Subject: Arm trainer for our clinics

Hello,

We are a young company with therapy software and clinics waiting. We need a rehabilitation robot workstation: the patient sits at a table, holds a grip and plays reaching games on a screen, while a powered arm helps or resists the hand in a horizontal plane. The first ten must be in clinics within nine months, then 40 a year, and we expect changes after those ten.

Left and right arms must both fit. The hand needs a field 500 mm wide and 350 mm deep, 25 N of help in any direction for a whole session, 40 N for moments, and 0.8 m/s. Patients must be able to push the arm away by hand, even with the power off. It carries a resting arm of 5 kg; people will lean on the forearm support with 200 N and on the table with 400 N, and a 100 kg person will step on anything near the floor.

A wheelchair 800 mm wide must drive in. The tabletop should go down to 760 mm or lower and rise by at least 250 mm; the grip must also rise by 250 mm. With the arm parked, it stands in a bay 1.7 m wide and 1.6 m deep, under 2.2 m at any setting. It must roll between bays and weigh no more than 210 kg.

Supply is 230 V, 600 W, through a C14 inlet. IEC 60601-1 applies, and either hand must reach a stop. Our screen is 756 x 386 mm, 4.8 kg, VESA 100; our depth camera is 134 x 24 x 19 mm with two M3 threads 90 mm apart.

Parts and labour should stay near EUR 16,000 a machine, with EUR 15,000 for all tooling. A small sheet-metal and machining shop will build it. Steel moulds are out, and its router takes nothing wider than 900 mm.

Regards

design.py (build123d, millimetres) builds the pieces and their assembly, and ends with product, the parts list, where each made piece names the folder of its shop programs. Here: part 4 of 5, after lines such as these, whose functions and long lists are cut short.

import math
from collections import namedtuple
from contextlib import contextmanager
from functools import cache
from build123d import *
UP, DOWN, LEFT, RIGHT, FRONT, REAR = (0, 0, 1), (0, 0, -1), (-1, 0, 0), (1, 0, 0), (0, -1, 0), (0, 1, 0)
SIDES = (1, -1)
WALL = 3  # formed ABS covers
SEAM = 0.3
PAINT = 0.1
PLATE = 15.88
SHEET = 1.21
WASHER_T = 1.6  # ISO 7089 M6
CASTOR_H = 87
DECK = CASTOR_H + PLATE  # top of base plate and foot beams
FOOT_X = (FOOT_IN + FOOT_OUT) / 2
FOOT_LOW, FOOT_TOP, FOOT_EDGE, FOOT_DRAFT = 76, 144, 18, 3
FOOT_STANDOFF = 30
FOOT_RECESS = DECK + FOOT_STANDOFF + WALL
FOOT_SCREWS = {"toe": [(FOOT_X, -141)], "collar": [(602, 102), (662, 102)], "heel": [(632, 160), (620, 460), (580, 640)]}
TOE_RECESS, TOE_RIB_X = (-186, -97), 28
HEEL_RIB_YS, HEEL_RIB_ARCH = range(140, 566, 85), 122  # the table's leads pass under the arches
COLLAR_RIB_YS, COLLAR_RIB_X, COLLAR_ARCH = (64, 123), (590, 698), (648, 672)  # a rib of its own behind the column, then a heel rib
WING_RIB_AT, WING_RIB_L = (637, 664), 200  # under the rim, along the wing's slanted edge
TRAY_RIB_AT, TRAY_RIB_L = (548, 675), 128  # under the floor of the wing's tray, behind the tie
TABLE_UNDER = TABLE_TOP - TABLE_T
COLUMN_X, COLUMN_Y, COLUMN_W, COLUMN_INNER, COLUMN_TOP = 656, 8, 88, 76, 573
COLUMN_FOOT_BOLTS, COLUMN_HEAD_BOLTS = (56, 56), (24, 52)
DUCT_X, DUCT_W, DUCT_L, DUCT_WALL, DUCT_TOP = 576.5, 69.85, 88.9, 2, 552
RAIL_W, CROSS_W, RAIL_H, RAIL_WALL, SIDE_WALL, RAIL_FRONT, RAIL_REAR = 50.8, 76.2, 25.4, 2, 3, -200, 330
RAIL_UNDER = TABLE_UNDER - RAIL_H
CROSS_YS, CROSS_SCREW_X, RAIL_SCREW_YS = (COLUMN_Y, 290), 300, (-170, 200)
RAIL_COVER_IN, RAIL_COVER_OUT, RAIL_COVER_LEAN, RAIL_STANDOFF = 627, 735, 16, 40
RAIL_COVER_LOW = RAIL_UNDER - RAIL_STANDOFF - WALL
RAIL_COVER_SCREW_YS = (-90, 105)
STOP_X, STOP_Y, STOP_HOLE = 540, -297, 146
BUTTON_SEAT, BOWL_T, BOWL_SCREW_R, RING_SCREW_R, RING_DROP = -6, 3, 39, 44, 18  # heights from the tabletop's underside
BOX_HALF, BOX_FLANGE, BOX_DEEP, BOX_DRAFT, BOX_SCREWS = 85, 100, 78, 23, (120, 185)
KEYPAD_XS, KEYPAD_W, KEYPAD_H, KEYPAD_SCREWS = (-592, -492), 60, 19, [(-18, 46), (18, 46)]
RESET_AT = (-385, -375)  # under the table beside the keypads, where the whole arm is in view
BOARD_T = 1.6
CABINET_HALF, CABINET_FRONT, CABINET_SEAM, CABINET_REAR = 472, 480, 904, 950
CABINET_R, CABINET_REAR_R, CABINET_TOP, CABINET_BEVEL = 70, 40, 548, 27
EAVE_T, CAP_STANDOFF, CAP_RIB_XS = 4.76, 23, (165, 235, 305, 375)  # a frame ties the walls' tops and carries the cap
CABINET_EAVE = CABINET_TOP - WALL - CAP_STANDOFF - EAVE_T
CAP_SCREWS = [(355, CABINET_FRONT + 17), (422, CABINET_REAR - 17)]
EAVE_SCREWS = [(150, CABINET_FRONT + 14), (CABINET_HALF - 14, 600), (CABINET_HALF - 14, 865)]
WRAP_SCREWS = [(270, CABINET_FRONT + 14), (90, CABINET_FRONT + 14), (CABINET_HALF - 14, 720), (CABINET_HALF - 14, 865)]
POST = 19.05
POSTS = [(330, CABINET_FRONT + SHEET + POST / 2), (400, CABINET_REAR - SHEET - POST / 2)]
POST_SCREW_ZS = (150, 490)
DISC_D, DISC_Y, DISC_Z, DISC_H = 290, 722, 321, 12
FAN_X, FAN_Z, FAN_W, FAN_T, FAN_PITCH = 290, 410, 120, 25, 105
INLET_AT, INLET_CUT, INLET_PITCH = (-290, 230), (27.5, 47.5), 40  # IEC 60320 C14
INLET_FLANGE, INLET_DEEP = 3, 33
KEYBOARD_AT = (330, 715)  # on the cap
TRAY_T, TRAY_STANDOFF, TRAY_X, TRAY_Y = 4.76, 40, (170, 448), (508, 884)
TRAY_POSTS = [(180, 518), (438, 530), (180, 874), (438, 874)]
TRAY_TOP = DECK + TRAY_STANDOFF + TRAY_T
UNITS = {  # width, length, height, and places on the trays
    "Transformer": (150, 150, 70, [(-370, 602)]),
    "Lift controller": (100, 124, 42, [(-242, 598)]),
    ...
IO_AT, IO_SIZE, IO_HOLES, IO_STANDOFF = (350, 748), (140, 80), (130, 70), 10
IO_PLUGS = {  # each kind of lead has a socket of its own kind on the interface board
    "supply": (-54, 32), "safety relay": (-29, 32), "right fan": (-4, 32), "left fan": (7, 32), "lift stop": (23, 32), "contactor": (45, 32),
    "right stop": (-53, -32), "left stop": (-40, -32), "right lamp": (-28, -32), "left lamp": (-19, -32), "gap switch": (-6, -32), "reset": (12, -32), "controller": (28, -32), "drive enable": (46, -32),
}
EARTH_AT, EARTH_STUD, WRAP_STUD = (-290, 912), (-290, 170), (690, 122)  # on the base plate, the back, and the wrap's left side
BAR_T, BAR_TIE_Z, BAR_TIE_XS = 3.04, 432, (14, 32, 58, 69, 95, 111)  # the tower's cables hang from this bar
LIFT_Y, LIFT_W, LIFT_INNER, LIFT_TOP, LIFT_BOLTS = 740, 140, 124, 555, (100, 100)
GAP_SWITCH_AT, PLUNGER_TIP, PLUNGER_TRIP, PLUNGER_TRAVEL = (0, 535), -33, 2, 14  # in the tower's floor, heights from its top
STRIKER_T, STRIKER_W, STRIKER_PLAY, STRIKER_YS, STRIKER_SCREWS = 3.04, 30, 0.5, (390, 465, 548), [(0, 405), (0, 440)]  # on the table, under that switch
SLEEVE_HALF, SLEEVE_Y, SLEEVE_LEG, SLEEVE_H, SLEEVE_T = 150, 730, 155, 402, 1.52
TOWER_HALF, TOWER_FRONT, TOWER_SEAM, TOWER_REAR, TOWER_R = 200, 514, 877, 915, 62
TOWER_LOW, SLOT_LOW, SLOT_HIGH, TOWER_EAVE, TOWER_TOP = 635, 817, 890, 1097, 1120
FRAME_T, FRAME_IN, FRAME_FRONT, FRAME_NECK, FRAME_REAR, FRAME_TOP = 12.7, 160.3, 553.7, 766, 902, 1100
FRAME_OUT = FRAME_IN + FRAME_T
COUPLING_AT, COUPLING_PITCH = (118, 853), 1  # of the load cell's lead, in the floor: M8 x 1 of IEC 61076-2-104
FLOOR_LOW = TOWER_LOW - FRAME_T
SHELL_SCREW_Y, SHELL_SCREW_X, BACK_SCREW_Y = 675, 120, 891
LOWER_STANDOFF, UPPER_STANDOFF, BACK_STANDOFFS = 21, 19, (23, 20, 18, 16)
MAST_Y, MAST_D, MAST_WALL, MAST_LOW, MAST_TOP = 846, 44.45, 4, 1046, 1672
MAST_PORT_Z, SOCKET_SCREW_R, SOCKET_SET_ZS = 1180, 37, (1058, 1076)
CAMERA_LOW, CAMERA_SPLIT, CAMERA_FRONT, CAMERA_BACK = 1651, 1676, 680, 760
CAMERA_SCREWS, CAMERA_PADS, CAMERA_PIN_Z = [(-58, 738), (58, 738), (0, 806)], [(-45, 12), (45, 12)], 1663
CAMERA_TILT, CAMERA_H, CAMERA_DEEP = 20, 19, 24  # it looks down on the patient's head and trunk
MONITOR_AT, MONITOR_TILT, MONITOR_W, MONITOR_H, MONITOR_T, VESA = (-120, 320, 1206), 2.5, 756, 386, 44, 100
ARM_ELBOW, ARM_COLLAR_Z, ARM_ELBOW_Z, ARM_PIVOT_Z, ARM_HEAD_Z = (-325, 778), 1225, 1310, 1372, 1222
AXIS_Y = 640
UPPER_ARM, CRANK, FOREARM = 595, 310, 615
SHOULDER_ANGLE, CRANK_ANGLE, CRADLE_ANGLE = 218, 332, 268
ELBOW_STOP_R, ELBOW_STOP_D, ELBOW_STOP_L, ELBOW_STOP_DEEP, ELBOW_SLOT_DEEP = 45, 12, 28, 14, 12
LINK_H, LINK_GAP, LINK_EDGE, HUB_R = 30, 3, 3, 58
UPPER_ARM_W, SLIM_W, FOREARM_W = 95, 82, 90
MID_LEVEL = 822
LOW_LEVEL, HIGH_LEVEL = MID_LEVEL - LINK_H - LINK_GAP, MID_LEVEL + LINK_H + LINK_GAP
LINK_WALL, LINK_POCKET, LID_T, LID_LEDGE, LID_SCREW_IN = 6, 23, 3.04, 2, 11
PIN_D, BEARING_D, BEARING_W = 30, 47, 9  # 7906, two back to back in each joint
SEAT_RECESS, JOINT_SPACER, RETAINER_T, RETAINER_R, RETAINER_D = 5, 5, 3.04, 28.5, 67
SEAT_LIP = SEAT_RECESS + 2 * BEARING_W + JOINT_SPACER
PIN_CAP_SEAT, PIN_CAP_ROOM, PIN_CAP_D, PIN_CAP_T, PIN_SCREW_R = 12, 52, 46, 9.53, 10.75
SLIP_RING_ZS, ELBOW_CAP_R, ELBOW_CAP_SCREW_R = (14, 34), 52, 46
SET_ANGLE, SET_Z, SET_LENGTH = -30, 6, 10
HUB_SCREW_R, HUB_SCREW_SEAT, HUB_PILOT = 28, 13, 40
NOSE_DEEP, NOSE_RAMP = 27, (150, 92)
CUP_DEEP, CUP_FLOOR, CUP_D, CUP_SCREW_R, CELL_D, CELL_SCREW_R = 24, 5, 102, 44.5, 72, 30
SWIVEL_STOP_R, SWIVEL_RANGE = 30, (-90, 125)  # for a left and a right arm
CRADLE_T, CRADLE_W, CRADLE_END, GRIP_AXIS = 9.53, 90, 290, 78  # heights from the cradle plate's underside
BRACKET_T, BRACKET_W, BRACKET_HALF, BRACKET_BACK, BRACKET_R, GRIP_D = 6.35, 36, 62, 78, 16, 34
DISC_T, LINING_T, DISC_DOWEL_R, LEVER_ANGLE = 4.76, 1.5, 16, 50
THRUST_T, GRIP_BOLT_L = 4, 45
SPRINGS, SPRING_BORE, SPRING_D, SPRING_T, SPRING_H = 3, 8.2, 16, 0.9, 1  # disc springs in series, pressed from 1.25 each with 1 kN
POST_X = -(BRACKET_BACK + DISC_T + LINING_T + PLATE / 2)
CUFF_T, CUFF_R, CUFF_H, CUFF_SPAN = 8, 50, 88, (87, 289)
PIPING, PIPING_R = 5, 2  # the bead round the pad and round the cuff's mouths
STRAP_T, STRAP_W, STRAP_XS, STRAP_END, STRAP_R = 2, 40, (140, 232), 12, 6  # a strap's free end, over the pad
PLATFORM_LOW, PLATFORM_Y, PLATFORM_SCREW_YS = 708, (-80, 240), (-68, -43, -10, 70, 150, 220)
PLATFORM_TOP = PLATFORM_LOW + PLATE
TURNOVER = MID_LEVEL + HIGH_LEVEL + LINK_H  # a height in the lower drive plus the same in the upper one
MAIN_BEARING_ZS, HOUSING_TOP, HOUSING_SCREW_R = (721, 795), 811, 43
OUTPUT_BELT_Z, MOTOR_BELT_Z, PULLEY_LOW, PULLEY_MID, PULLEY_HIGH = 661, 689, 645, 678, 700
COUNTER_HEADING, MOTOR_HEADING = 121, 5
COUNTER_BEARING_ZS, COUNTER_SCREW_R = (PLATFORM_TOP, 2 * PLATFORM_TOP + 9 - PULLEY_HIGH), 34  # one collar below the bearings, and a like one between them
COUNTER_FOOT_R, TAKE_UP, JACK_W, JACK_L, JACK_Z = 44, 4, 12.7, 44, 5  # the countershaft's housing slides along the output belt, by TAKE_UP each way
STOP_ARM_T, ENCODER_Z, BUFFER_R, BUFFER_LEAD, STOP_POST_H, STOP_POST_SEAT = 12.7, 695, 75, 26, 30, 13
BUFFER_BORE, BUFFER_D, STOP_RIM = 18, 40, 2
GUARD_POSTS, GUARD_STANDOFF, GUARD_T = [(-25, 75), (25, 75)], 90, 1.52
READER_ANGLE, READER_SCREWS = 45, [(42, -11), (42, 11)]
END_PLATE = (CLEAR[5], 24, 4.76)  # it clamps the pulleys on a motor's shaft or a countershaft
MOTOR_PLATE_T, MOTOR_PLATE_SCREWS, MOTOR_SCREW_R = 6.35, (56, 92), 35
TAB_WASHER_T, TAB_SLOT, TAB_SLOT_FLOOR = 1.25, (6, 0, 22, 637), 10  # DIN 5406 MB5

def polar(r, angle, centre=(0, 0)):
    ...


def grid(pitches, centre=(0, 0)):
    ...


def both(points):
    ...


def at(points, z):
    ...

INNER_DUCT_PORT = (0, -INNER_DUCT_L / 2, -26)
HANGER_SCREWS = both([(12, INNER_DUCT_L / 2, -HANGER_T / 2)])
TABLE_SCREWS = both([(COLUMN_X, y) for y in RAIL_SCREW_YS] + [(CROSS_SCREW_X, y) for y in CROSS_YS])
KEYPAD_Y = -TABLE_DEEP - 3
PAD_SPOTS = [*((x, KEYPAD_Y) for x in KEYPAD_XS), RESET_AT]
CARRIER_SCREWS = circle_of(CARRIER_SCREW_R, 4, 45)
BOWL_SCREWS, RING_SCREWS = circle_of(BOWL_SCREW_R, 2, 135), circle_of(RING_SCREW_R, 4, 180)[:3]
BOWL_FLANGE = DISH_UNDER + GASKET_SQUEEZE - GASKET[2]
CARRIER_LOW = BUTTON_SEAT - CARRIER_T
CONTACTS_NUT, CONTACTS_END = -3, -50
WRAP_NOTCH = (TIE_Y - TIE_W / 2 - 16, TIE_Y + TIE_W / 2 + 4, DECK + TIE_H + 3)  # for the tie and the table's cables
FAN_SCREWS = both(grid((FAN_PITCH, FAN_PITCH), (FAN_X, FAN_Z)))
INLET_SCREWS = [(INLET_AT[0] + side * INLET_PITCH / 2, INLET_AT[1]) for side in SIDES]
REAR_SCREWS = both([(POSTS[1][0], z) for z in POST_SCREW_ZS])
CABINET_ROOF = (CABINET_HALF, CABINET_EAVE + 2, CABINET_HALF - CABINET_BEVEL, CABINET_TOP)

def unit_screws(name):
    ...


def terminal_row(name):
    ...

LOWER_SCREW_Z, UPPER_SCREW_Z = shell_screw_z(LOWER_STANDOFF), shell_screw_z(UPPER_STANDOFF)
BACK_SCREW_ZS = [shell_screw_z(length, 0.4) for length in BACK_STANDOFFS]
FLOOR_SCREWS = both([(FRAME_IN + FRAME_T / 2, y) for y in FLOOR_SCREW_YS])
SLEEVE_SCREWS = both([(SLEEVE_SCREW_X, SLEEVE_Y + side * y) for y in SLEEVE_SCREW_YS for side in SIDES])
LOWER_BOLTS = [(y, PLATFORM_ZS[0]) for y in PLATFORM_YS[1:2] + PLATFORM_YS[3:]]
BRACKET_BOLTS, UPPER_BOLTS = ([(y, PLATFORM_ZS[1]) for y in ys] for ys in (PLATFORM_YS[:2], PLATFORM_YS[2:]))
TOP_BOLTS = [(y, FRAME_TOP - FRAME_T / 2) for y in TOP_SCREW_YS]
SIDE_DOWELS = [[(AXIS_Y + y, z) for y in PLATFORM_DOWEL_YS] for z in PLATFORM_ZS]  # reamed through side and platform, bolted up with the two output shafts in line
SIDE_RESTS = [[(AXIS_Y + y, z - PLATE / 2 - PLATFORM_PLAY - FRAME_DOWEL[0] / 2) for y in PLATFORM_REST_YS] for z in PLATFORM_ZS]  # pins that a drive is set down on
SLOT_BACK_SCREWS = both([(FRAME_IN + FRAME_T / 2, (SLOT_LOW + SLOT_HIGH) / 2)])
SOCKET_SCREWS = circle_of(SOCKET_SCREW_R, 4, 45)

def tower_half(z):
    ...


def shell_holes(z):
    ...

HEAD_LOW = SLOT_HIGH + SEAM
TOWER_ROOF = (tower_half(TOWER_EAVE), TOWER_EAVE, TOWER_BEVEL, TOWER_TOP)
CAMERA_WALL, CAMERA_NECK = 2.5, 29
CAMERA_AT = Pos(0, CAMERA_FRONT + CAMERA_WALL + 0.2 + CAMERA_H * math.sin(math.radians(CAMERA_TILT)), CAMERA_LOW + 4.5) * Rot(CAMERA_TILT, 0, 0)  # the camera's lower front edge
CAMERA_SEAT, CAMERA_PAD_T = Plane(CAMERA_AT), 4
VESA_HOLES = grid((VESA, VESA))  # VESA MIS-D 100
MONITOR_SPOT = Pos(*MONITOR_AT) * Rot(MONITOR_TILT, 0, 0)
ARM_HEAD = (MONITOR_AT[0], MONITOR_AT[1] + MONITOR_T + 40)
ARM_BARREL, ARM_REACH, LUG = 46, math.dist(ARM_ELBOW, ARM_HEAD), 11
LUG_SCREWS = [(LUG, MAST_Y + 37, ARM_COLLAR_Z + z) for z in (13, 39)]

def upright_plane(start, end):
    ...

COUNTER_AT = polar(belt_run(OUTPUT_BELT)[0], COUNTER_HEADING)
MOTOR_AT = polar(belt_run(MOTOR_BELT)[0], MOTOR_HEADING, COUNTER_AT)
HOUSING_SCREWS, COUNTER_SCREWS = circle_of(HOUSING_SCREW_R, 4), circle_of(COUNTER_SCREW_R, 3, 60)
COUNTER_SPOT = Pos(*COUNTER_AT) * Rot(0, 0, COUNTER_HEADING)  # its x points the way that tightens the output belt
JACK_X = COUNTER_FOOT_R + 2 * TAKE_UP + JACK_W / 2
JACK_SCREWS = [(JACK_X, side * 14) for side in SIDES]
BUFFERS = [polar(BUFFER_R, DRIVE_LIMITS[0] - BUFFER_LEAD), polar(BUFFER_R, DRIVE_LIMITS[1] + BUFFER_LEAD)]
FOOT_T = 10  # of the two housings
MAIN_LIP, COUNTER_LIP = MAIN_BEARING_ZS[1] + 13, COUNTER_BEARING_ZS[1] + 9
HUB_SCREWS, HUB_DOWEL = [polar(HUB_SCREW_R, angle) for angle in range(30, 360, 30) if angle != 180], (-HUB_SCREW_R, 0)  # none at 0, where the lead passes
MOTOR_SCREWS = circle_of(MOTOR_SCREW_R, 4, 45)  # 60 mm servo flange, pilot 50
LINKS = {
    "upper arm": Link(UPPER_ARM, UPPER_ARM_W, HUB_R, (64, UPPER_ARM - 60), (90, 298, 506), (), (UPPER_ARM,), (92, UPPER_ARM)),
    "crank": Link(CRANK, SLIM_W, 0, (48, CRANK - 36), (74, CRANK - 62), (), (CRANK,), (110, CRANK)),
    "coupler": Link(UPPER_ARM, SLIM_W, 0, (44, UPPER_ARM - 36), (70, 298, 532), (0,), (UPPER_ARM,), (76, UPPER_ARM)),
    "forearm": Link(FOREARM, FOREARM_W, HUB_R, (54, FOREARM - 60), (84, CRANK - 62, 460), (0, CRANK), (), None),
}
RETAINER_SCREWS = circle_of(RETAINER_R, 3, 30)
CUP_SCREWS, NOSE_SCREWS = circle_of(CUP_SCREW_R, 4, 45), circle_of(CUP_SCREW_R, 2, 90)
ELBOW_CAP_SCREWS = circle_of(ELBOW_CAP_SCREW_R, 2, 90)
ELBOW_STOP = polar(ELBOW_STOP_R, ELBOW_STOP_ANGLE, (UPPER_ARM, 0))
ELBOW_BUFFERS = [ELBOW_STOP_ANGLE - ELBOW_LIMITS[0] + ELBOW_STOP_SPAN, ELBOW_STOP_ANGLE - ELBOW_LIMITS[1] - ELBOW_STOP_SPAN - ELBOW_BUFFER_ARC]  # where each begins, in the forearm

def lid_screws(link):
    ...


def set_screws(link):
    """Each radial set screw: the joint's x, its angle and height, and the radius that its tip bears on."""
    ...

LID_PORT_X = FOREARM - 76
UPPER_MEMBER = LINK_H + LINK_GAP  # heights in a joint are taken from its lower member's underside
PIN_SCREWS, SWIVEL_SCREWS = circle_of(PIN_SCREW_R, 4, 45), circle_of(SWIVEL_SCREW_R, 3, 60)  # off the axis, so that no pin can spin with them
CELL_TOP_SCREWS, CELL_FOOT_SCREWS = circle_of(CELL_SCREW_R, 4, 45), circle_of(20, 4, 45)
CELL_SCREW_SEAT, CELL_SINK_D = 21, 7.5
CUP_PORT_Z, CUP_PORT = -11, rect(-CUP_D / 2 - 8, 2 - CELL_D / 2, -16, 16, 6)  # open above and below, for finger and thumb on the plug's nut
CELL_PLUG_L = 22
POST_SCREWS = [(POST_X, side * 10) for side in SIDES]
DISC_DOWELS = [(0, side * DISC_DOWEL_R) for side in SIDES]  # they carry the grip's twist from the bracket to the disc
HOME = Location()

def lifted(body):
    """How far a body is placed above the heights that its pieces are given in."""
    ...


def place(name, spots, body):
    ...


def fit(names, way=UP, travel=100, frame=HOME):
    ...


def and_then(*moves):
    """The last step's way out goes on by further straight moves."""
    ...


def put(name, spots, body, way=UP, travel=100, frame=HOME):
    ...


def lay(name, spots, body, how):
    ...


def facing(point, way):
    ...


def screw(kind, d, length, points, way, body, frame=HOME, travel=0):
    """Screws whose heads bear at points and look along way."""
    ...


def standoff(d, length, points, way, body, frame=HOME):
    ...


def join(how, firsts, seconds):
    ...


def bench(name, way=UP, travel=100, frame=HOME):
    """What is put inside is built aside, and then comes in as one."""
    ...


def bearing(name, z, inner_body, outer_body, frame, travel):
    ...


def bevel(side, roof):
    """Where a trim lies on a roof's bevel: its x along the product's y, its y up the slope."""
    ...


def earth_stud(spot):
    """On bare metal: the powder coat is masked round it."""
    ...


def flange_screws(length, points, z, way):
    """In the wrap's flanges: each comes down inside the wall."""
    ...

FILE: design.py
def lay_out_cabinet():
    with bench("cabinet wrap", UP, 560):
        wrap = put("Cabinet wrap", HOME, "frame")
        join("clamp", put("Edge guard", [Pos(side * (CABINET_HALF - SHEET / 2), WRAP_NOTCH[0], 0) for side in SIDES], "frame", REAR, 8), wrap)
        earth_stud(Plane((SHEET - CABINET_HALF, *WRAP_STUD), x_dir=REAR, z_dir=RIGHT).location)
    flange_screws(8, WRAP_SCREWS, DECK + SHEET, UP)
    put("Earth tag", Pos(*EARTH_AT, DECK), "frame")
    screw("Cap screw", 5, 12, at([EARTH_AT], DECK + 0.8), UP, "frame")
    standoff(4, TRAY_STANDOFF, at(both(TRAY_POSTS), DECK), UP, "frame")
    for side, name in zip(SIDES, ("Control tray", "Power tray")):
        with bench(name.lower(), UP, 520):
            put(name, Pos(0, 0, TRAY_TOP - TRAY_T), "frame")
            for unit, (*_, spots) in UNITS.items():
                if spots[0][0] * side > 0:
                    put(unit, [Pos(x, y, TRAY_TOP) for x, y in spots], "frame")
                    screw("Button screw", 4, 6, at(unit_screws(unit), TRAY_TOP + 2), UP, "frame")
            if side > 0:
                standoff(3, IO_STANDOFF, at(grid(IO_HOLES, IO_AT), TRAY_TOP), UP, "frame")
                put("Interface board", Pos(*IO_AT, TRAY_TOP + IO_STANDOFF), "frame")
                screw("Button screw", 3, 6, at(grid(IO_HOLES, IO_AT), TRAY_TOP + IO_STANDOFF + BOARD_T), UP, "frame")
    screw("Button screw", 4, 12, at(both(TRAY_POSTS), TRAY_TOP), UP, "frame")
    put("Cabinet post", [Pos(x, y, DECK) * Rot(0, 0, 180 * (y > LIFT_Y)) for x, y in both(POSTS)], "frame", UP, 520)
    screw("Cap screw", 6, 25, at(both(POSTS), CASTOR_H), DOWN, "frame")
    screw("Button screw", 4, 8, both([(POSTS[0][0], CABINET_FRONT, POST_SCREW_ZS[1])]), FRONT, "frame")
    bar = POSTS[1][1] - POST / 2
    put("Cable bar", Pos(0, bar, 0), "frame")
    screw("Button screw", 4, 8, [(x, bar - BAR_T, z) for x, z in REAR_SCREWS[1::2]], FRONT, "frame")
    put("Eave frame", Pos(0, 0, CABINET_EAVE), "frame", UP, 120)
    screw("Button screw", 4, 12, at(both(POSTS), CABINET_EAVE + EAVE_T), UP, "frame")
    flange_screws(6, EAVE_SCREWS, CABINET_EAVE - SHEET, DOWN)
    standoff(4, CAP_STANDOFF, at(both(CAP_SCREWS), CABINET_EAVE + EAVE_T), UP, "frame")
    with bench("cabinet cap", UP, 140):
        cap = put("Cabinet cap", HOME, "frame")
        join("glue", put("Cap rib", [Pos(side * x, 0, CABINET_EAVE + EAVE_T) for side in SIDES for x in CAP_RIB_XS], "frame", DOWN), cap)
    screw("Button screw", 4, 10, at(both(CAP_SCREWS), CABINET_TOP), UP, "frame")
    join("glue", put("Cabinet trim", [bevel(side, CABINET_ROOF) for side in SIDES], "frame"), cap)
    inside = CABINET_REAR - SHEET
    with bench("cabinet back", REAR):
        put("Cabinet back", HOME, "frame")
        put("Fan", [Pos(x, inside, z) * Rot(90, 0, 0) for x, z in both([(FAN_X, FAN_Z)])], "frame", FRONT)
        screw("Tapping screw", 5.5, 13, [(x, CABINET_REAR, z) for x, z in FAN_SCREWS], REAR, "frame")
        put("Mains inlet", Pos(INLET_AT[0], CABINET_REAR, INLET_AT[1]) * Rot(90, 0, 0), "frame", REAR)
        screw("Sunk screw", 3, 8, [(x, CABINET_REAR + INLET_FLANGE, z) for x, z in INLET_SCREWS], REAR, "frame")
        put("Inlet nut", [Pos(x, inside, z) * Rot(90, 0, 0) for x, z in INLET_SCREWS], "frame", FRONT)
        earth_stud(Pos(EARTH_STUD[0], inside, EARTH_STUD[1]) * Rot(90, 0, 0))
    screw("Button screw", 4, 8, [(x, CABINET_REAR, z) for x, z in REAR_SCREWS], REAR, "frame")
    standoff(4, FOOT_STANDOFF, at(both(sum(FOOT_SCREWS.values(), [])), DECK), UP, "frame")
    for side, hand in zip(SIDES, ("Right", "Left")):
        with bench(f"{hand.lower()} collar cover", UP, 600):
            collar = put(f"{hand} collar cover", HOME, "frame")
            for rib, y in zip(("Collar rib", "Heel rib"), COLLAR_RIB_YS):
                join("glue", put(rib, Pos(0, y, 0) * Rot(0, 0, 90 - 90 * side), "frame", DOWN), collar)
    for side, hand in zip(SIDES, ("Right", "Left")):
        with bench(f"{hand.lower()} heel cover", UP, 80):
            heel = put(f"{hand} heel cover", HOME, "frame")
            join("glue", put("Heel rib", [Pos(0, y, 0) * Rot(0, 0, 90 - 90 * side) for y in HEEL_RIB_YS], "frame", DOWN), heel)
            join("glue", put("Tray rib", Pos(side * TRAY_RIB_AT[0], TRAY_RIB_AT[1], 0), "frame", DOWN), heel)
            join("glue", put("Wing rib", Pos(side * WING_RIB_AT[0], WING_RIB_AT[1], 0) * Rot(0, 0, 90 + 45 * side), "frame", DOWN), heel)
    for side in SIDES:
        with bench(f"toe cover {side + 2}", UP, 80):
            toe = put("Toe cover", Pos((side - 1) * FOOT_X, 0, 0), "frame")
            join("glue", put("Toe rib", [Pos(side * FOOT_X + way * TOE_RIB_X, 0, 0) for way in SIDES], "frame", DOWN), toe)
    screw("Button screw", 4, 10, at(both(sum(FOOT_SCREWS.values(), [])), FOOT_RECESS + PAINT), UP, "frame")
    join("glue", put("Seam tab", [Pos(side * (COLUMN_X - COLUMN_W / 2 - 3), COLUMN_Y - DUCT_L / 2, FOOT_TOP + SEAM) * Rot(90, 0, 0) for side in SIDES], "frame", FRONT), ["Duct-1", "Duct-2"])
    for side in SIDES:
        join("glue", put("Ripple disc", Plane((side * CABINET_HALF, DISC_Y, DISC_Z), x_dir=REAR, z_dir=(side, 0, 0)).location, "frame", (side, 0, 0)), wrap)


def lay_out_table_frame():
    middle = RAIL_UNDER + RAIL_H / 2
    with bench("table frame", UP, 420):
        cross = put("Cross rail", [Pos(0, y, middle) for y in CROSS_YS], "table")
        for side in SIDES:
            join("weld", cross, put("Side rail", Pos(side * COLUMN_X, 0, middle), "table", (side, 0, 0)))  # MIG fillet welds
        for side in SIDES:
            spot = Pos(side * DUCT_X, COLUMN_Y, RAIL_UNDER)
            with bench(f"inner duct {side + 2}", DOWN):
                duct = put("Inner duct", spot, "table")
                put("Duct hanger", spot, "table", UP, 20)
                screw("Button screw", 4, 10, HANGER_SCREWS, REAR, "table", spot)
                join("press", put("Cable bush", facing(INNER_DUCT_PORT, FRONT), "table", FRONT, 8, spot), duct)
            put("End washer M6", Pos(0, 0, RAIL_WALL), "table", UP, 30, spot)
            screw("Cap screw", 6, 12, [(0, 0, RAIL_WALL + 1.6)], UP, "table", spot, 40)
    screw("Cap screw", 8, 16, at(both(grid(COLUMN_HEAD_BOLTS, (COLUMN_X, COLUMN_Y))), RAIL_UNDER + SIDE_WALL), UP, "table")


def lay_out_tabletop():
    with bench("tabletop", FRONT, 1000):
        top = put("Tabletop", Pos(0, 0, TABLE_UNDER), "table")
        join("glue", lay("Edge band", Pos(0, 0, TABLE_UNDER), "table", "wound"), top)
        put("Table insert", [Pos(x, y, TABLE_UNDER) for x, y in TABLE_SCREWS + STRIKER_SCREWS], "table", DOWN, 15)
        for side in SIDES:
            stop = Pos(side * STOP_X, STOP_Y, TABLE_UNDER)
            join("glue", put("Stop dish", HOME, "table", UP, 30, stop), top)
            with bench(f"stop button {side + 2}", DOWN, 40):
                put("Stop carrier", HOME, "table", frame=stop)
                bowl = put("Light bowl", HOME, "table", UP, 30, stop)
                screw("Button screw", 3, 8, at(BOWL_SCREWS, BUTTON_SEAT + BOWL_T), UP, "table", stop)
                join("glue", put("Stop gasket", Pos(0, 0, BOWL_FLANGE), "table", UP, 20, stop), bowl)
                put("LED ring", Pos(0, 0, -RING_DROP - BOARD_T), "table", DOWN, frame=stop)
                screw("Tapping screw", 2.9, 9.5, at(RING_SCREWS, -RING_DROP - BOARD_T), DOWN, "table", stop)
                put("Stop button", Pos(0, 0, BUTTON_SEAT), "table", UP, 30, stop)
                put("Stop contacts", Pos(0, 0, CARRIER_LOW - CONTACTS_NUT), "table", DOWN, 30, stop)
                put("Carrier spacer", [Pos(x, y, BUTTON_SEAT) for x, y in CARRIER_SCREWS], "table", UP, 10, stop)
            screw("Tapping screw", 4.2, 25, at(CARRIER_SCREWS, CARRIER_LOW), DOWN, "table", stop)
            put("Stop box", Rot(180, 0, 0), "table", DOWN, 80, stop)
            screw("Tapping screw", 3.5, 16, at(grid(BOX_SCREWS), -WALL), DOWN, "table", stop)
        for x in KEYPAD_XS:
            pad = Pos(x, KEYPAD_Y, TABLE_UNDER)
            fit(place("Keypad", pad, "table") + place("Keypad key", [pad * Pos(-13 * way, 0, -KEYPAD_H / 2) * Rot(0, 90 - 90 * way, 0) for way in SIDES], "table"), DOWN)
        reset = Pos(*RESET_AT, TABLE_UNDER)
        fit(place("Reset pad", reset, "table") + place("Reset key", reset * Pos(0, 0, -KEYPAD_H / 2), "table"), DOWN)
        for x, y in PAD_SPOTS:
            screw("Tapping screw", 3.5, 16, at(KEYPAD_SCREWS, -3), DOWN, "table", Pos(x, y, TABLE_UNDER))
    for x, wall in ((COLUMN_X, SIDE_WALL), (CROSS_SCREW_X, RAIL_WALL)):
        screw("Button screw", 6, 12, at([p for p in TABLE_SCREWS if abs(p[0]) == x], TABLE_UNDER - wall), DOWN, "table", travel=40)
    put("Gap striker", HOME, "table", DOWN, 40)
    screw("Button screw", 6, 12, at(STRIKER_SCREWS, TABLE_UNDER - STRIKER_T), DOWN, "table")
    skirt_screws = both([(COLUMN_X, y) for y in RAIL_COVER_SCREW_YS])
    standoff(4, RAIL_STANDOFF, at(skirt_screws, RAIL_UNDER), DOWN, "table")
    for side, hand in zip(SIDES, ("Right", "Left")):
        put(f"{hand} rail cover", HOME, "table", (side, 0, 0), 130)
    screw("Button screw", 4, 10, at(skirt_screws, RAIL_COVER_LOW), DOWN, "table")
    join("rests", put("Keyboard", Pos(*KEYBOARD_AT, CABINET_TOP), "frame", UP, 40), ["Cabinet cap-1"])


LOWER_DRIVE, UPPER_DRIVE = Pos(0, AXIS_Y, 0), Pos(0, AXIS_Y, TURNOVER) * Rot(0, 180, 0)


def end_plate(z, body, frame):
    put("End plate", Pos(0, 0, z - END_PLATE[2]), body, DOWN, 10, frame)
    screw("Cap screw", 5, 16, [(0, 0, z - END_PLATE[2])], DOWN, body, frame)


def lay_out_drive(which, drive, output, angle):
    counter, rotor = f"{which} countershaft", f"{which} rotor"
    shaft, lay_shaft, slide, motor = drive * Rot(0, 0, angle), drive * Pos(*COUNTER_AT), drive * COUNTER_SPOT, drive * Pos(*MOTOR_AT)
    put("Drive platform", HOME, "tower", frame=drive)
    with bench(f"{which} output bearings", UP, 100, drive):
        put("Output housing", HOME, "tower", frame=drive)
        put("Main shim", Pos(0, 0, MAIN_LIP), "tower", DOWN, 100, drive)
        bearing("Main bearing", MAIN_BEARING_ZS[1], output, "tower", drive, 100)
        put("Main spacer", Pos(0, 0, MAIN_BEARING_ZS[0] + 13), "tower", DOWN, 80, drive)
        put("Main sleeve", Pos(0, 0, MAIN_BEARING_ZS[0] + 13), output, DOWN, 80, drive)
        bearing("Main bearing", MAIN_BEARING_ZS[0], output, "tower", drive, 20)
    screw("Cap screw", 6, 25, at(HOUSING_SCREWS, PLATFORM_TOP + FOOT_T), UP, "tower", drive)
    with bench(f"{which} counter bearings", UP, 100, drive):
        put("Counter housing", COUNTER_SPOT, "tower", frame=drive)
        bearing("Counter bearing", COUNTER_BEARING_ZS[1], counter, "tower", lay_shaft, 50)
        put("Counter spacer", Pos(0, 0, COUNTER_BEARING_ZS[0] + 9), "tower", DOWN, 40, lay_shaft)
        put("Counter collar", Pos(0, 0, COUNTER_BEARING_ZS[0] + 9), counter, DOWN, 40, lay_shaft)
        bearing("Counter bearing", COUNTER_BEARING_ZS[0], counter, "tower", lay_shaft, 12)
    put("Washer M6", [Pos(x, y, PLATFORM_TOP + FOOT_T) for x, y in COUNTER_SCREWS], "tower", frame=slide)
    screw("Cap screw", 6, 25, at(COUNTER_SCREWS, PLATFORM_TOP + FOOT_T + WASHER_T), UP, "tower", slide)
    put("Jack block", Pos(JACK_X, 0, PLATFORM_TOP + JACK_W / 2), "tower", frame=slide)
    screw("Cap screw", 5, 25, at(JACK_SCREWS, PLATFORM_TOP + JACK_W), UP, "tower", slide)
    screw("Cap screw", 5, 30, [(JACK_X + JACK_W / 2, 0, PLATFORM_TOP + JACK_Z)], RIGHT, "tower", slide)
    flange_shaft = put("Output shaft", HOME, output, UP, 200, shaft)
    join("press", put("Hub dowel", Pos(*HUB_DOWEL, MID_LEVEL - 7), output, UP, 12, shaft), flange_shaft)
    put("Main collar", Pos(0, 0, ENCODER_Z + 10), output, DOWN, 90, shaft)
    put("Main key", HOME, output, RIGHT, 30, shaft)
    put("Encoder ring", Pos(0, 0, ENCODER_Z), output, DOWN, 75, shaft)
    reader = drive * Rot(0, 0, READER_ANGLE)
    put("Encoder reader", Pos(0, 0, PLATFORM_LOW), "tower", DOWN, 80, reader)
    screw("Cap screw", 4, 20, at(READER_SCREWS, PLATFORM_LOW - 12), DOWN, "tower", reader)
    for k, (x, y) in enumerate(BUFFERS, 1):
        with bench(f"{which} stop {k}", DOWN, 80, drive):
            put("Stop post", Pos(x, y, PLATFORM_LOW - STOP_POST_H), "tower", frame=drive)
            put("Stop buffer", Pos(x, y, PLATFORM_LOW - STOP_POST_H + STOP_RIM), "tower", UP, 32, drive)
    screw("Cap screw", 8, 30, at(BUFFERS, PLATFORM_LOW - STOP_POST_H + STOP_POST_SEAT), DOWN, "tower", drive)
    put("Stop arm", Pos(0, 0, ENCODER_Z - STOP_ARM_T), output, DOWN, 65, shaft)
    put("Output pulley", HOME, output, DOWN, 60, shaft)
    put("Tab washer", Pos(0, 0, PULLEY_LOW - TAB_WASHER_T), output, DOWN, 12, shaft)
    put("Locknut", Pos(0, 0, PULLEY_LOW - TAB_WASHER_T - 7), output, DOWN, 10, shaft)
    with bench(f"{which} motor", DOWN, 140, drive):
        put("Motor plate", Pos(0, 0, PLATFORM_LOW), "tower", frame=motor)
        fit(place("Servo motor", motor * Pos(0, 0, PLATFORM_LOW), "tower") + place("Servo rotor", motor * Pos(0, 0, PLATFORM_LOW), rotor), UP, 40, motor)
        screw("Cap screw", 5, 14, at(MOTOR_SCREWS, PLATFORM_LOW + 8), UP, "tower", motor)
        put("Motor pulley", HOME, rotor, DOWN, 30, motor)
        end_plate(PULLEY_MID, rotor, motor)
    heads = at(grid(MOTOR_PLATE_SCREWS), PLATFORM_LOW - MOTOR_PLATE_T - WASHER_T)
    put("Washer M6", [Pos(*head) for head in heads], "tower", DOWN, 22, motor)
    screw("Cap screw", 6, 20, heads, DOWN, "tower", motor)
    put("Countershaft", HOME, counter, UP, 140, lay_shaft)
    put("Counter collar", Pos(0, 0, PULLEY_HIGH), counter, DOWN, 90, lay_shaft)
    put("Counter key", HOME, counter, RIGHT, 15, lay_shaft)
    put("Counter pulley", HOME, counter, DOWN, 70, lay_shaft)
    put("Pinion pulley", HOME, counter, DOWN, 40, lay_shaft)
    end_plate(PULLEY_LOW, counter, lay_shaft)
    # Each endless belt is laid between its small pulley's flanges, slid onto the large one, which has none, and tensioned, the output belt first
    lay("Motor belt", lay_shaft * Pos(0, 0, MOTOR_BELT_Z) * Rot(0, 0, MOTOR_HEADING), "tower", "wound")
    lay("Output belt", drive * Pos(0, 0, OUTPUT_BELT_Z) * Rot(0, 0, COUNTER_HEADING), "tower", "wound")


AXIS = (0, AXIS_Y)
ELBOW, CRANK_PIN = polar(UPPER_ARM, SHOULDER_ANGLE, AXIS), polar(CRANK, CRANK_ANGLE, AXIS)
CLOSING_PIN, WRIST = polar(CRANK, CRANK_ANGLE, ELBOW), polar(FOREARM, CRANK_ANGLE, ELBOW)
LINK_AT = {
    "upper arm": Pos(*AXIS, MID_LEVEL) * Rot(0, 0, SHOULDER_ANGLE),
    "crank": Pos(*AXIS, HIGH_LEVEL) * Rot(0, 0, CRANK_ANGLE),
    "coupler": Pos(*CRANK_PIN, MID_LEVEL) * Rot(0, 0, SHOULDER_ANGLE),
    "forearm": Pos(*ELBOW, LOW_LEVEL) * Rot(0, 0, CRANK_ANGLE),
}
HEADINGS = {"upper arm": SHOULDER_ANGLE, "coupler": SHOULDER_ANGLE, "crank": CRANK_ANGLE, "forearm": CRANK_ANGLE, "cradle": CRADLE_ANGLE}
NOSE_AT = LINK_AT["forearm"] * Pos(FOREARM, 0, 0)
CRADLE_AT = Pos(*WRIST, MID_LEVEL) * Rot(0, 0, CRADLE_ANGLE)
GRIP_AT = CRADLE_AT * Pos(0, 0, GRIP_AXIS)


def lay_out_link(name):
    link = put(name.capitalize(), HOME, name, frame=LINK_AT[name])
    join("glue", put(f"{name.capitalize()} lid", HOME, name, DOWN, frame=LINK_AT[name]), link)
    screw("Button screw", 3, 8, at(lid_screws(LINKS[name]), 0), DOWN, name, LINK_AT[name])
    return link


def lay_out_joint(seat, lower, upper, pin="Joint pin"):
    put("Joint shim", Pos(0, 0, SEAT_LIP), lower, DOWN, 30, seat)
    bearing("Joint bearing", SEAT_LIP - BEARING_W, upper, lower, seat, 30)
    put("Outer spacer", Pos(0, 0, SEAT_RECESS + BEARING_W), lower, DOWN, 24, seat)
    put("Inner spacer", Pos(0, 0, SEAT_RECESS + BEARING_W), upper, DOWN, 24, seat)
    bearing("Joint bearing", SEAT_RECESS, upper, lower, seat, 16)
    if pin == "Swivel pin":
        put("Outer spacer", HOME, lower, DOWN, 10, seat)  # it stands on the load cell
    else:
        put("Retainer", Pos(0, 0, SEAT_RECESS), lower, DOWN, 10, seat)
        screw("Button screw", 3, 8, at(RETAINER_SCREWS, SEAT_RECESS - RETAINER_T), DOWN, lower, seat)
    axle = put(pin, Rot(0, 0, HEADINGS[upper] - HEADINGS[lower]), upper, DOWN, 60, seat)
    put("Inner spacer", Pos(0, 0, SEAT_LIP), upper, UP, 35, seat)
    return axle


def lock_link(name, link):
    frame = LINK_AT[name]
    for x in LINKS[name].pins:
        cap = put("Pin cap", Pos(x, 0, PIN_CAP_SEAT), name, UP, 21, frame)
        screw("Cap screw", 5, 20, at(PIN_SCREWS, PIN_CAP_SEAT + PIN_CAP_T), UP, name, frame * Pos(x, 0, 0))
        if name == "upper arm":
            join("press", put("Lead grommet", Pos(x, 0, PIN_CAP_SEAT + PIN_CAP_T), name, UP, 14, frame), cap)
    join("glue", put(f"{name.capitalize()} inlay", HOME, name, UP, 20, frame), link)  # on transfer tape

def lay_out_tower():
    with bench("tower frame", UP, 420):
        put("Tower floor", Pos(0, 0, FLOOR_LOW), "tower")
        switch = Pos(*GAP_SWITCH_AT, TOWER_LOW)
        fit(place("Gap switch", switch, "tower") + place("Gap switch plunger", switch, "gap plunger"), UP, 30)
        put("Gap switch nut", Pos(*GAP_SWITCH_AT, FLOOR_LOW - 3), "tower", DOWN, 20)
        put("Lead coupling", Pos(*COUPLING_AT, TOWER_LOW), "tower", UP, 25)
        sides = put("Tower side", [Pos(FRAME_IN, 0, 0), Pos(-FRAME_OUT, 0, 0)], "tower")
        screw("Sunk screw", 6, 25, at(FLOOR_SCREWS, FLOOR_LOW), DOWN, "tower")
        for angle in (0, 180):
            put("Lift sleeve", Pos(0, SLEEVE_Y, FLOOR_LOW) * Rot(0, 0, angle), "tower", DOWN)
        screw("Button screw", 4, 10, at(SLEEVE_SCREWS, FLOOR_LOW - SLEEVE_T), DOWN, "tower")
    screw("Cap screw", 8, 25, at(grid(LIFT_BOLTS, (0, LIFT_Y)), TOWER_LOW), UP, "tower")

    def across(points):
        for side in SIDES:
            screw("Cap screw", 6, 25, [(side * FRAME_OUT, y, z) for y, z in points], (side, 0, 0), "tower")

    def dowel(points, holders):
        for side, holder in zip(SIDES, holders):
            spots = [facing((side * FRAME_OUT, y, z), (-side, 0, 0)) for y, z in points]
            join("press", put("Frame dowel", spots, "tower", (side, 0, 0), 26), [holder])

    def slot_plate(name, thickness, drive):
        standoff(4, GUARD_STANDOFF, at(GUARD_POSTS, PLATFORM_TOP), UP, "tower", drive)
        put(name, Pos(0, 0, PLATFORM_TOP + GUARD_STANDOFF), "tower", frame=drive)
        screw("Button screw", 4, 8, at(GUARD_POSTS, PLATFORM_TOP + GUARD_STANDOFF + thickness), UP, "tower", drive)

    def front_rail(length, z):
        put("Front rail", Pos(0, FRAME_FRONT - FRAME_T / 2, z), "tower", FRONT)
        screw("Cap screw", 6, 25, both([(FRAME_IN + FRAME_T / 2, FRAME_FRONT - FRAME_T, z)]), FRONT, "tower")
        standoff(4, length, both([(SHELL_SCREW_X, FRAME_FRONT - FRAME_T, z)]), FRONT, "tower")
        for side in SIDES:
            standoff(4, length, [(side * FRAME_OUT, SHELL_SCREW_Y, z)], (side, 0, 0), "tower")

    def shell_screws(z):
        for hole in shell_holes(z):
            out = Vector(*hole.along) * -1
            screw("Button screw", 4, 10, [Vector(*hole.at) + out * 0.07], tuple(out), "tower")

    dowel(SIDE_RESTS[0], sides)
    with bench("lower drive", UP, 480):
        lay_out_drive("lower", LOWER_DRIVE, "upper arm", SHOULDER_ANGLE)
        slot_plate("Slot filler", WALL, LOWER_DRIVE)
    dowel(SIDE_DOWELS[0], ["Drive platform-1"] * 2)
    across(LOWER_BOLTS)
    put("Slot back", Pos(0, FRAME_NECK, 0), "tower", RIGHT, 380)
    screw("Button screw", 4, 10, [(x, FRAME_NECK - GUARD_T, z) for x, z in SLOT_BACK_SCREWS], FRONT, "tower")
    front_rail(LOWER_STANDOFF, LOWER_SCREW_Z)
    put("Lower shell", HOME, "tower", FRONT, 160)
    and_then((0, 0, 480))
    shell_screws(LOWER_SCREW_Z)
    with bench("upper arm"):
        upper_arm = lay_out_link("upper arm")
        join("press", put("Elbow dowel", Pos(*ELBOW_STOP, ELBOW_STOP_DEEP - ELBOW_STOP_L), "upper arm", DOWN, 16, LINK_AT["upper arm"]), upper_arm)
    screw("Cap screw", 5, 20, at(HUB_SCREWS, HUB_SCREW_SEAT), UP, "upper arm", LINK_AT["upper arm"])
    with bench("forearm", DOWN, 40):
        elbow = LINK_AT["forearm"]
        forearm = lay_out_link("forearm")
        join("press", put("Lead grommet", facing((LID_PORT_X, 0, 0), DOWN), "forearm", DOWN, 10, elbow), ["Forearm lid-1"])
        join("glue", put("Elbow buffer", [Pos(0, 0, LINK_H - ELBOW_SLOT_DEEP) * Rot(0, 0, angle) for angle in ELBOW_BUFFERS], "forearm", UP, 15, elbow), forearm)
        pin = lay_out_joint(elbow, "forearm", "upper arm")
        join("press", put("Slip ring", HOME, "upper arm", DOWN, 36, elbow), pin)
        put("Elbow cap", HOME, "forearm", DOWN, 20, elbow)
        screw("Button screw", 3, 8, at(ELBOW_CAP_SCREWS, -2), DOWN, "forearm", elbow)
        lay_out_joint(LINK_AT["forearm"] * Pos(CRANK, 0, 0), "forearm", "coupler")
        with bench("load cell", DOWN, 40):
            with bench("swivel"):
                put("Swivel housing", NOSE_AT, "forearm")
                lay_out_joint(NOSE_AT, "forearm", "cradle", "Swivel pin")
            put("Load cell", NOSE_AT, "forearm", DOWN)
            screw("Cap screw", 4, 30, at(CELL_TOP_SCREWS, CELL_SCREW_SEAT), UP, "forearm", NOSE_AT)
            put("Load cell cup", NOSE_AT, "forearm", DOWN)
            screw("Sunk screw", 4, 12, at(CELL_FOOT_SCREWS, -CUP_DEEP), DOWN, "forearm", NOSE_AT)
        screw("Sunk screw", 5, 35, at(CUP_SCREWS, -CUP_DEEP), DOWN, "forearm", NOSE_AT)
        put("Cell plug", facing((-CELL_D / 2, 0, CUP_PORT_Z), LEFT), "forearm", LEFT, 22, NOSE_AT)
        put("Nose cover", NOSE_AT, "forearm", DOWN)
        screw("Button screw", 3, 8, at(NOSE_SCREWS, -NOSE_DEEP), DOWN, "forearm", NOSE_AT)
    lock_link("upper arm", upper_arm)
    with bench("coupler"):
        coupler = lay_out_link("coupler")
        lay_out_joint(LINK_AT["coupler"], "coupler", "crank")
    lock_link("coupler", coupler)
    dowel(SIDE_RESTS[1], sides)
    with bench("upper drive", UP, 260):
        lay_out_drive("upper", UPPER_DRIVE, "crank", 180 - CRANK_ANGLE)
        slot_plate("Slot guard", GUARD_T, UPPER_DRIVE)
        with bench("crank", DOWN):
            crank = lay_out_link("crank")
        screw("Cap screw", 5, 20, at(HUB_SCREWS, LINK_H - HUB_SCREW_SEAT), DOWN, "crank", LINK_AT["crank"])
    dowel(SIDE_DOWELS[1], ["Drive platform-2"] * 2)
    across(UPPER_BOLTS)
    lock_link("crank", crank)
    for name, link in LINKS.items():
        for x, angle, z, tip in set_screws(link):
            screw("Set screw", 6, SET_LENGTH, [(*polar(tip + SET_LENGTH, angle, (x, 0)), z)], (*polar(1, angle), 0), name, LINK_AT[name])
    for side, x in zip(SIDES, (FRAME_IN, -FRAME_OUT)):
        put("Head bracket", Pos(x, 0, 0), "tower", (side, 0, 0))
    across(BRACKET_BOLTS)
    front_rail(UPPER_STANDOFF, UPPER_SCREW_Z)
    put("Mast plate", Pos(0, 0, FRAME_TOP - FRAME_T), "tower")
    across(TOP_BOLTS)
    put("Mast socket", Pos(0, MAST_Y, 0), "tower")
    screw("Cap screw", 5, 20, at(SOCKET_SCREWS, FRAME_TOP + 8), UP, "tower", Pos(0, MAST_Y, 0))
    mast = put("Mast", Pos(0, MAST_Y, 0), "tower")
    for length, z in zip((12, 8), SOCKET_SET_ZS):
        screw("Set screw", 6, length, [(0, MAST_Y + MAST_D / 2 + 8, z)], REAR, "tower")
    with bench("head cover", FRONT, 420):
        shell = put("Upper shell", HOME, "tower")
        floor = put("Head floor", Pos(0, 0, HEAD_LOW - PAINT), "tower", DOWN)
        join("glue", floor, shell)
        join("glue", put("Tower trim", [bevel(side, TOWER_ROOF) for side in SIDES], "tower"), shell)
    shell_screws(UPPER_SCREW_Z)
    join("rests", put("Mast collar", Pos(0, MAST_Y, TOWER_TOP), "tower", UP, 560), shell)
    join("press", put("Mast bush", facing((0, MAST_Y - MAST_D / 2, MAST_PORT_Z), FRONT), "tower", FRONT, 10), mast)
    for side in SIDES:
        for length, z in zip(BACK_STANDOFFS, BACK_SCREW_ZS):
            standoff(4, length, [(side * FRAME_OUT, BACK_SCREW_Y, z)], (side, 0, 0), "tower")
    put("Tower back", Plane((0, TOWER_SEAM + SEAM, 0), x_dir=LEFT, z_dir=REAR).location, "tower", REAR)
    for side in SIDES:
        screw("Button screw", 4, 10, [(side * (tower_half(z) + PAINT / 2), BACK_SCREW_Y, z) for z in BACK_SCREW_ZS], (side, 0, 0), "tower")
    arm = fit([place(f"Monitor arm {part}", HOME, "tower")[0] for part in ("base", "cable cover", "ring", "knuckle", "link", "stay", "head")], UP, 500)
    screw("Cap screw", 6, 20, LUG_SCREWS, RIGHT, "tower")
    join("clamp", arm[:1], mast)
    fit(place("Monitor", MONITOR_SPOT, "tower") + place("Monitor screen", MONITOR_SPOT, "tower"), FRONT)
    screw("Cap screw", 4, 12, [(x, MONITOR_T + 4, z) for x, z in VESA_HOLES], REAR, "tower", MONITOR_SPOT)
    with bench("camera head"):
        put("Camera tray", HOME, "tower")
        put("Depth camera", CAMERA_AT, "tower")
        screw("Button screw", 3, 10, at(CAMERA_PADS, -CAMERA_PAD_T), DOWN, "tower", CAMERA_AT)
        put("Camera hood", HOME, "tower")
        screw("Tapping screw", 2.9, 13, at(CAMERA_SCREWS, CAMERA_SPLIT - 3), DOWN, "tower")
    for side in SIDES:
        screw("Button screw", 4, 12, [(side * CAMERA_NECK, MAST_Y, CAMERA_PIN_Z)], (side, 0, 0), "tower")


def lay_out_cradle():
    with bench("cradle"):
        plate = put("Cradle plate", CRADLE_AT, "cradle")
        join("press", put("Swivel dowel", Pos(SWIVEL_STOP_R, 0, CRADLE_T - 16), "cradle", DOWN, 12, CRADLE_AT), plate)
        put("Grip post", CRADLE_AT, "cradle")
        screw("Sunk screw", 5, 20, at(POST_SCREWS, 0), DOWN, "cradle", CRADLE_AT)
    screw("Sunk screw", 6, 20, at(SWIVEL_SCREWS, CRADLE_T), UP, "cradle", CRADLE_AT)
    with bench("grip", RIGHT, 34, GRIP_AT):
        with bench("friction disc"):
            disc_at = GRIP_AT * Plane((-BRACKET_BACK, 0, 0), x_dir=FRONT, z_dir=LEFT).location
            disc = put("Friction disc", HOME, "grip", frame=disc_at)
            join("press", put("Disc dowel", [Pos(x, y, DISC_T - 8) for x, y in DISC_DOWELS], "grip", DOWN, 10, disc_at), disc)
            join("glue", put("Friction lining", Pos(0, 0, DISC_T), "grip", frame=disc_at), disc)
        put("Grip bracket", HOME, "grip", RIGHT, 10, GRIP_AT)
        put("Grip bolt", facing((BRACKET_T - BRACKET_BACK, 0, 0), RIGHT), "grip", RIGHT, GRIP_BOLT_L + 2, GRIP_AT)
        put("Grip", HOME, "grip", RIGHT, 40, GRIP_AT)
        for side in SIDES:
            screw("Sunk screw", 6, 20, [(0, 0, side * BRACKET_HALF)], (0, 0, side), "grip", GRIP_AT)
    behind = Plane((POST_X - PLATE / 2, 0, 0), x_dir=DOWN, z_dir=LEFT).location
    put("Lever bearing", behind, "grip", LEFT, 20, GRIP_AT)  # on it the lever turns with its bolt when the grip slips, and stays tight
    for k in range(SPRINGS):
        put("Disc spring", behind * Pos(0, 0, THRUST_T + (k + k % 2) * SPRING_H) * Rot(180 * (k % 2), 0, 0), "grip", LEFT, 20, GRIP_AT)
    put("Clamp lever", behind * Pos(0, 0, THRUST_T + SPRINGS * SPRING_H) * Rot(0, 0, -LEVER_ANGLE), "grip", LEFT, 20, GRIP_AT)
    with bench("cuff"):
        pad = put("Arm pad", CRADLE_AT, "cradle")
        join("glue", lay("Pad piping", CRADLE_AT, "cradle", "wound"), pad)
        for flap_at in (CRADLE_AT, CRADLE_AT * Pos(sum(CUFF_SPAN), 0, 0) * Rot(0, 0, 180)):
            flap = put("Cuff", flap_at, "cradle")
            join("glue", flap, pad)
            join("glue", put("Cuff piping", [flap_at * Pos(x, 0, 0) for x in (CUFF_SPAN[0] - PIPING, CUFF_SPAN[1])], "cradle"), flap)
    lay("Strap", [CRADLE_AT * Pos(x, 0, 0) for x in STRAP_XS], "cradle", "threaded")  # they take the side force, and with them open the cuff lifts off for washing


# ---------------------------------------------------------------- cables: hidden runs
# Rails
#   230 V, 3 A: mains inlet (switch and fuse in both leads, IEC 60601-1) to the isolation transformer, and on to both supplies and, through the lift contactor, the lift controller; earth to tags of its own on the base plate, the wrap and the back.
#   48 V, 12.5 A: drive supply to both servo drives, 2.5 mm2. Each motor takes 10 A rated and 15 A at the limited peak, at a few volts; what the patient drives back goes to the braking resistors.
#   24 V, 6.2 A: logic supply to computer 2.5 A, monitor 1.9 A, motion controller with load cell 0.3 A, and interface board with fans, lamps, relays and contactor 0.9 A.
#   24 V, 12 A: lift controller to the three lifting columns; each column's lead also brings its Hall counter and end switches.
# Loads and inputs
#   Each servo motor: its drive, by a power and an encoder cable. Each output encoder: the second encoder input of that drive.
#   Load cell: CAN input of the motion controller, by its plug in the nose, the slip ring in the elbow's pin, the lower output shaft and the coupling in the tower's floor.
#   Depth camera (USB) and monitor (video): the computer, through the mast. Keyboard: the computer, by radio. Computer, motion controller and drives: EtherCAT, in a row.
#   Stop buttons: two channels in series through the interface board to the safety relay, which takes the torque off both drives and drops the lift contactor, whose mirror contact it reads back;
#   the board's K1 opens the lift controller's enable and puts out both LED rings. Reset key, first contact: through the board to the safety relay, which takes no key that is stuck.
#   Set-up: an output of the motion controller pulls the board's K2, which takes the enable from both servo drives and gives it to the lift controller, so lifts and arm never run together.
#   Heights: the lift controller reports both to the motion controller by CAN, which stops a closing move with 110 left under the nose.
#   Gap switch, through the interface board: at 108 its first contact opens the lift controller's limit input, which bars table up and handle down; 8 further on, at 100, its second opens the lift contactor's coil.
#   Release: while the reset key is held, its second contact bridges the gap switch's second, so that the keypads can open the gap; closing stays barred, and the stop buttons still cut the coil.
#   Fans: the interface board. Keypads: the lift controller; a lift runs only while its key is held, and one lift at a time when they close in.
# Slack
#   The tower's cables hang in a loop from the cable bar; the table's are coiled in the ducts. The ties that hold them at both ends are left out
#   The table's leads are threaded bare and get their plugs afterwards. The slip ring's leads end in micro plugs under the inlay and the elbow cap, left out

def cable(d, finish, *way):
    """A cable round corners, each on the body named before it, with bends of 3.5 diameters' radius."""
    corners, through = [], []
    for step in way:
        body = step if isinstance(step, str) else body
        corners += [] if isinstance(step, str) else [(body, lifted(body).position + Vector(step))]
    for k, (body, spot) in enumerate(corners):
        ways = [(b - a).normalized() for (_, a), (_, b) in zip(corners[max(k - 1, 0):k + 1], corners[max(k - 1, 0) + 1:k + 2])]
        back = 3.5 * d * math.tan(math.radians(ways[0].get_angle(ways[-1])) / 2)
        ends = [(spot - ways[0] * back, ways[0]), (spot + ways[-1] * back, ways[-1])] if back > 0.1 else [(spot, ways[0])]
        through += [[body, [round(v, 2) for v in point], [round(v, 3) for v in heading]] for point, heading in ends]
    return {"d": d, "finish": finish, "through": through}


def terminal(name, number, copy=0):
    height, (x, y) = UNITS[name][2], UNITS[name][3][copy]
    if name == "Transformer":
        return (*polar(35, 90 - 45 * number, (x, y)), TRAY_TOP + height)
    return x + terminal_row(name)[number][0], y + terminal_row(name)[number][1], TRAY_TOP + height - 13


def plug(name):
    return IO_AT[0] + IO_PLUGS[name][0], IO_AT[1] + IO_PLUGS[name][1], TRAY_TOP + IO_STANDOFF + BOARD_T + 1


def rise(start, z):
    return [start, (*tuple(start)[:2], z)]


def hop(start, end, z):
    """Up from one terminal and down to another; from tray to tray, in front of the lift's sleeve."""
    across = [(math.copysign(185, spot[0]), SLEEVE_Y - SLEEVE_LEG - 15, z) for spot in (start, end)] if start[0] * end[0] < 0 else []
    return ["frame", *rise(start, z), *across, *rise(end, z)[::-1]]


RISER_X, LANE_Y, BEHIND_Y, LOOP_Y, LOOP_LOW = 160, 853, 896, 923.5, 185
LOOP_XS = (88, COUPLING_AT[0], 51, 39, 7, 0, -39, -51, -88, -7, -76)
EARTH, DATA, SAFETY = "#7fb020 plastic", "#6a3d9a plastic", "#e07818 plastic"


def dive(start, high, low):
    """From a terminal down between its tray and the sleeve."""
    x = math.copysign(RISER_X, start[0])
    return ["frame", *rise(start, high), (x, start[1], high), (x, start[1], low)]


def climb(start, x):
    """From a terminal to the cable bar, down round a hanging loop under the sleeve, and up to the tower's floor at x."""
    high = BAR_TIE_Z + 10 + 6 * LOOP_XS.index(x)
    return ["frame", *rise(start, high), (math.copysign(190, start[0]), LOOP_Y, high), (x, LOOP_Y, high), (x, LOOP_Y, LOOP_LOW), (x, LANE_Y, LOOP_LOW), "tower", (x, LANE_Y, FLOOR_LOW - 40)]


def seen(frame, *points):
    return [(frame * Pos(*p)).position for p in points]


def drive_cables(k, drive):
    """Power, motor encoder and output encoder of one drive."""
    runs = []
    for j, (d, finish, socket) in enumerate(((6, "black rubber", 62), (5, DATA, 102))):
        (end,), x = seen(drive, (MOTOR_AT[0], MOTOR_AT[1] + 42, PLATFORM_LOW + socket)), (1 - 2 * k) * LOOP_XS[3 - j]
        runs.append(cable(d, finish, *climb(terminal("Servo drive", 2 - j, k), x), (x, LANE_Y, 650), (x, BEHIND_Y, 690), (x, BEHIND_Y, end.Z), (end.X, BEHIND_Y - 32, end.Z), end))
    reader = seen(drive, (88, 130, 700), (88, 88, 702), (*polar(50, READER_ANGLE), 702))
    x, z = round(reader[0].X), reader[0].Z
    up = [(x, LANE_Y, 650), (x, BEHIND_Y, 690), (x, BEHIND_Y, z)] if k else [(x, LANE_Y, z - 3)]
    return [*runs, cable(4, "grey plastic", *climb(terminal("Servo drive", 0, k), x), *up, *reader)]


def load_cell_cables():
    """Cabinet to coupling, coupling to slip ring, and slip ring to load cell. The shoulder's twist is spread over 350 of the second."""
    arm, fore, (x, y) = LINK_AT["upper arm"], LINK_AT["forearm"], COUPLING_AT
    over, neck, lane, low = LINK_H - SHEET - 1.8, FOREARM_W / 2 - LINK_WALL - 6, LIFT_W / 2 + 9, FLOOR_LOW - 130
    return [
        cable(3, "black rubber", *climb(terminal("Motion controller", 0), x), (x, y, FLOOR_LOW - 8)),
        cable(3, "black rubber", "tower", (x, y, TOWER_LOW + 14), (x, y, TOWER_LOW + 32), (lane, y - 15, TOWER_LOW + 32), (lane, y - 15, low), (lane, AXIS_Y, low), (*AXIS, low),
              "upper arm", *seen(arm, (0, 0, 22), (74, 0, 19), (110, 0, 12), (UPPER_ARM - 110, 0, 12), (UPPER_ARM - 74, 0, 19), (UPPER_ARM - 40, 0, over), (UPPER_ARM, 0, over),
                                 (UPPER_ARM, 0, SLIP_RING_ZS[1] - UPPER_MEMBER))),
        cable(3, "black rubber", "forearm", *seen(fore, (0, 0, SLIP_RING_ZS[0]), (0, 0, -2.4), (24, 0, -2.4), (56, 0, 6.2), (CRANK - 75, 0, 12), (CRANK - 36, neck, 12), (CRANK + 36, neck, 12), (CRANK + 75, 0, 12),
                                                  (LID_PORT_X - 20, 0, 15), (LID_PORT_X, 0, 15), (LID_PORT_X, 0, CUP_PORT_Z), (FOREARM - CELL_D / 2 - CELL_PLUG_L, 0, CUP_PORT_Z))),
    ]


def gap_switch_cable():
    (x, y), lane, side, z = GAP_SWITCH_AT, LOOP_XS[-1], -FRAME_IN + 20, TOWER_LOW + 25
    return cable(5, SAFETY, *climb(plug("gap switch"), lane), (lane, LANE_Y, z), (side, LANE_Y - 30, z), (side, y, z), (x - 20, y, z))


def mast_cables():
    def into_mast(start, x, y):
        return [*climb(start, x), (x, LANE_Y, 650), (x, BEHIND_Y, 690), (x, BEHIND_Y, 1019), (x, MAST_Y + y, 1019)]

    elbow, stay = upright_plane((0, MAST_Y), ARM_ELBOW), upright_plane(ARM_ELBOW, ARM_HEAD)
    reach, runs = math.dist((0, MAST_Y), ARM_ELBOW), []
    for k, (start, way) in enumerate(((terminal("Computer", 0), 1), (terminal("Logic supply", 7), -1))):
        x, drop = 3.2 * way, 8 * k
        under_arm = seen(elbow.location, (90, 1221, 3 * way), (reach - 30, 1244, 3 * way), (reach + 24, 1253 - drop / 2, 3 * way))
        under_stay = seen(stay.location, (50, 1262 - drop, 30), (115, 1292 - drop, 28), (175, 1262 - drop, 8 * way), (ARM_REACH - 50, 1168 - drop, 8 * way))
        socket = seen(MONITOR_SPOT, (12 * way - 20, MONITOR_T + 45, -95), (12 * way - 20, MONITOR_T, -95))
        runs.append(cable(5, "black rubber", *into_mast(start, 7 * way, 4), (x, MAST_Y + 4, MAST_PORT_Z), (x, MAST_Y - 48, MAST_PORT_Z), *under_arm, *under_stay, *socket))
    top = CAMERA_SPLIT + 10
    return [*runs, cable(3.5, "black rubber", *into_mast(terminal("Computer", 1), 0, 9), (0, MAST_Y + 9, top), (14, 815, top), *seen(CAMERA_AT, (14, CAMERA_DEEP + 40, CAMERA_H / 2), (14, CAMERA_DEEP, CAMERA_H / 2)))]


FOOT_LANE = (553, 571.5)
COIL_R, COIL_TOP, COIL_PITCH, COIL_TURNS = 15, 555, 45, 8


def along_foot(side, k, end):
    """From a column's foot to a terminal: inside the foot cover, past the edge guard in front of the tie, and under the tray."""
    (x, y), z, high = (v + 6 * (k // 3) for v in FOOT_LANE), 107 + 5.5 * (k % 3), 232 + 5 * k
    riser = (math.copysign(RISER_X, end[0]), y)
    return [(side * x, 125, z), (side * x, y, z), (*riser, z), (*riser, high), *rise(end, high)[::-1]]
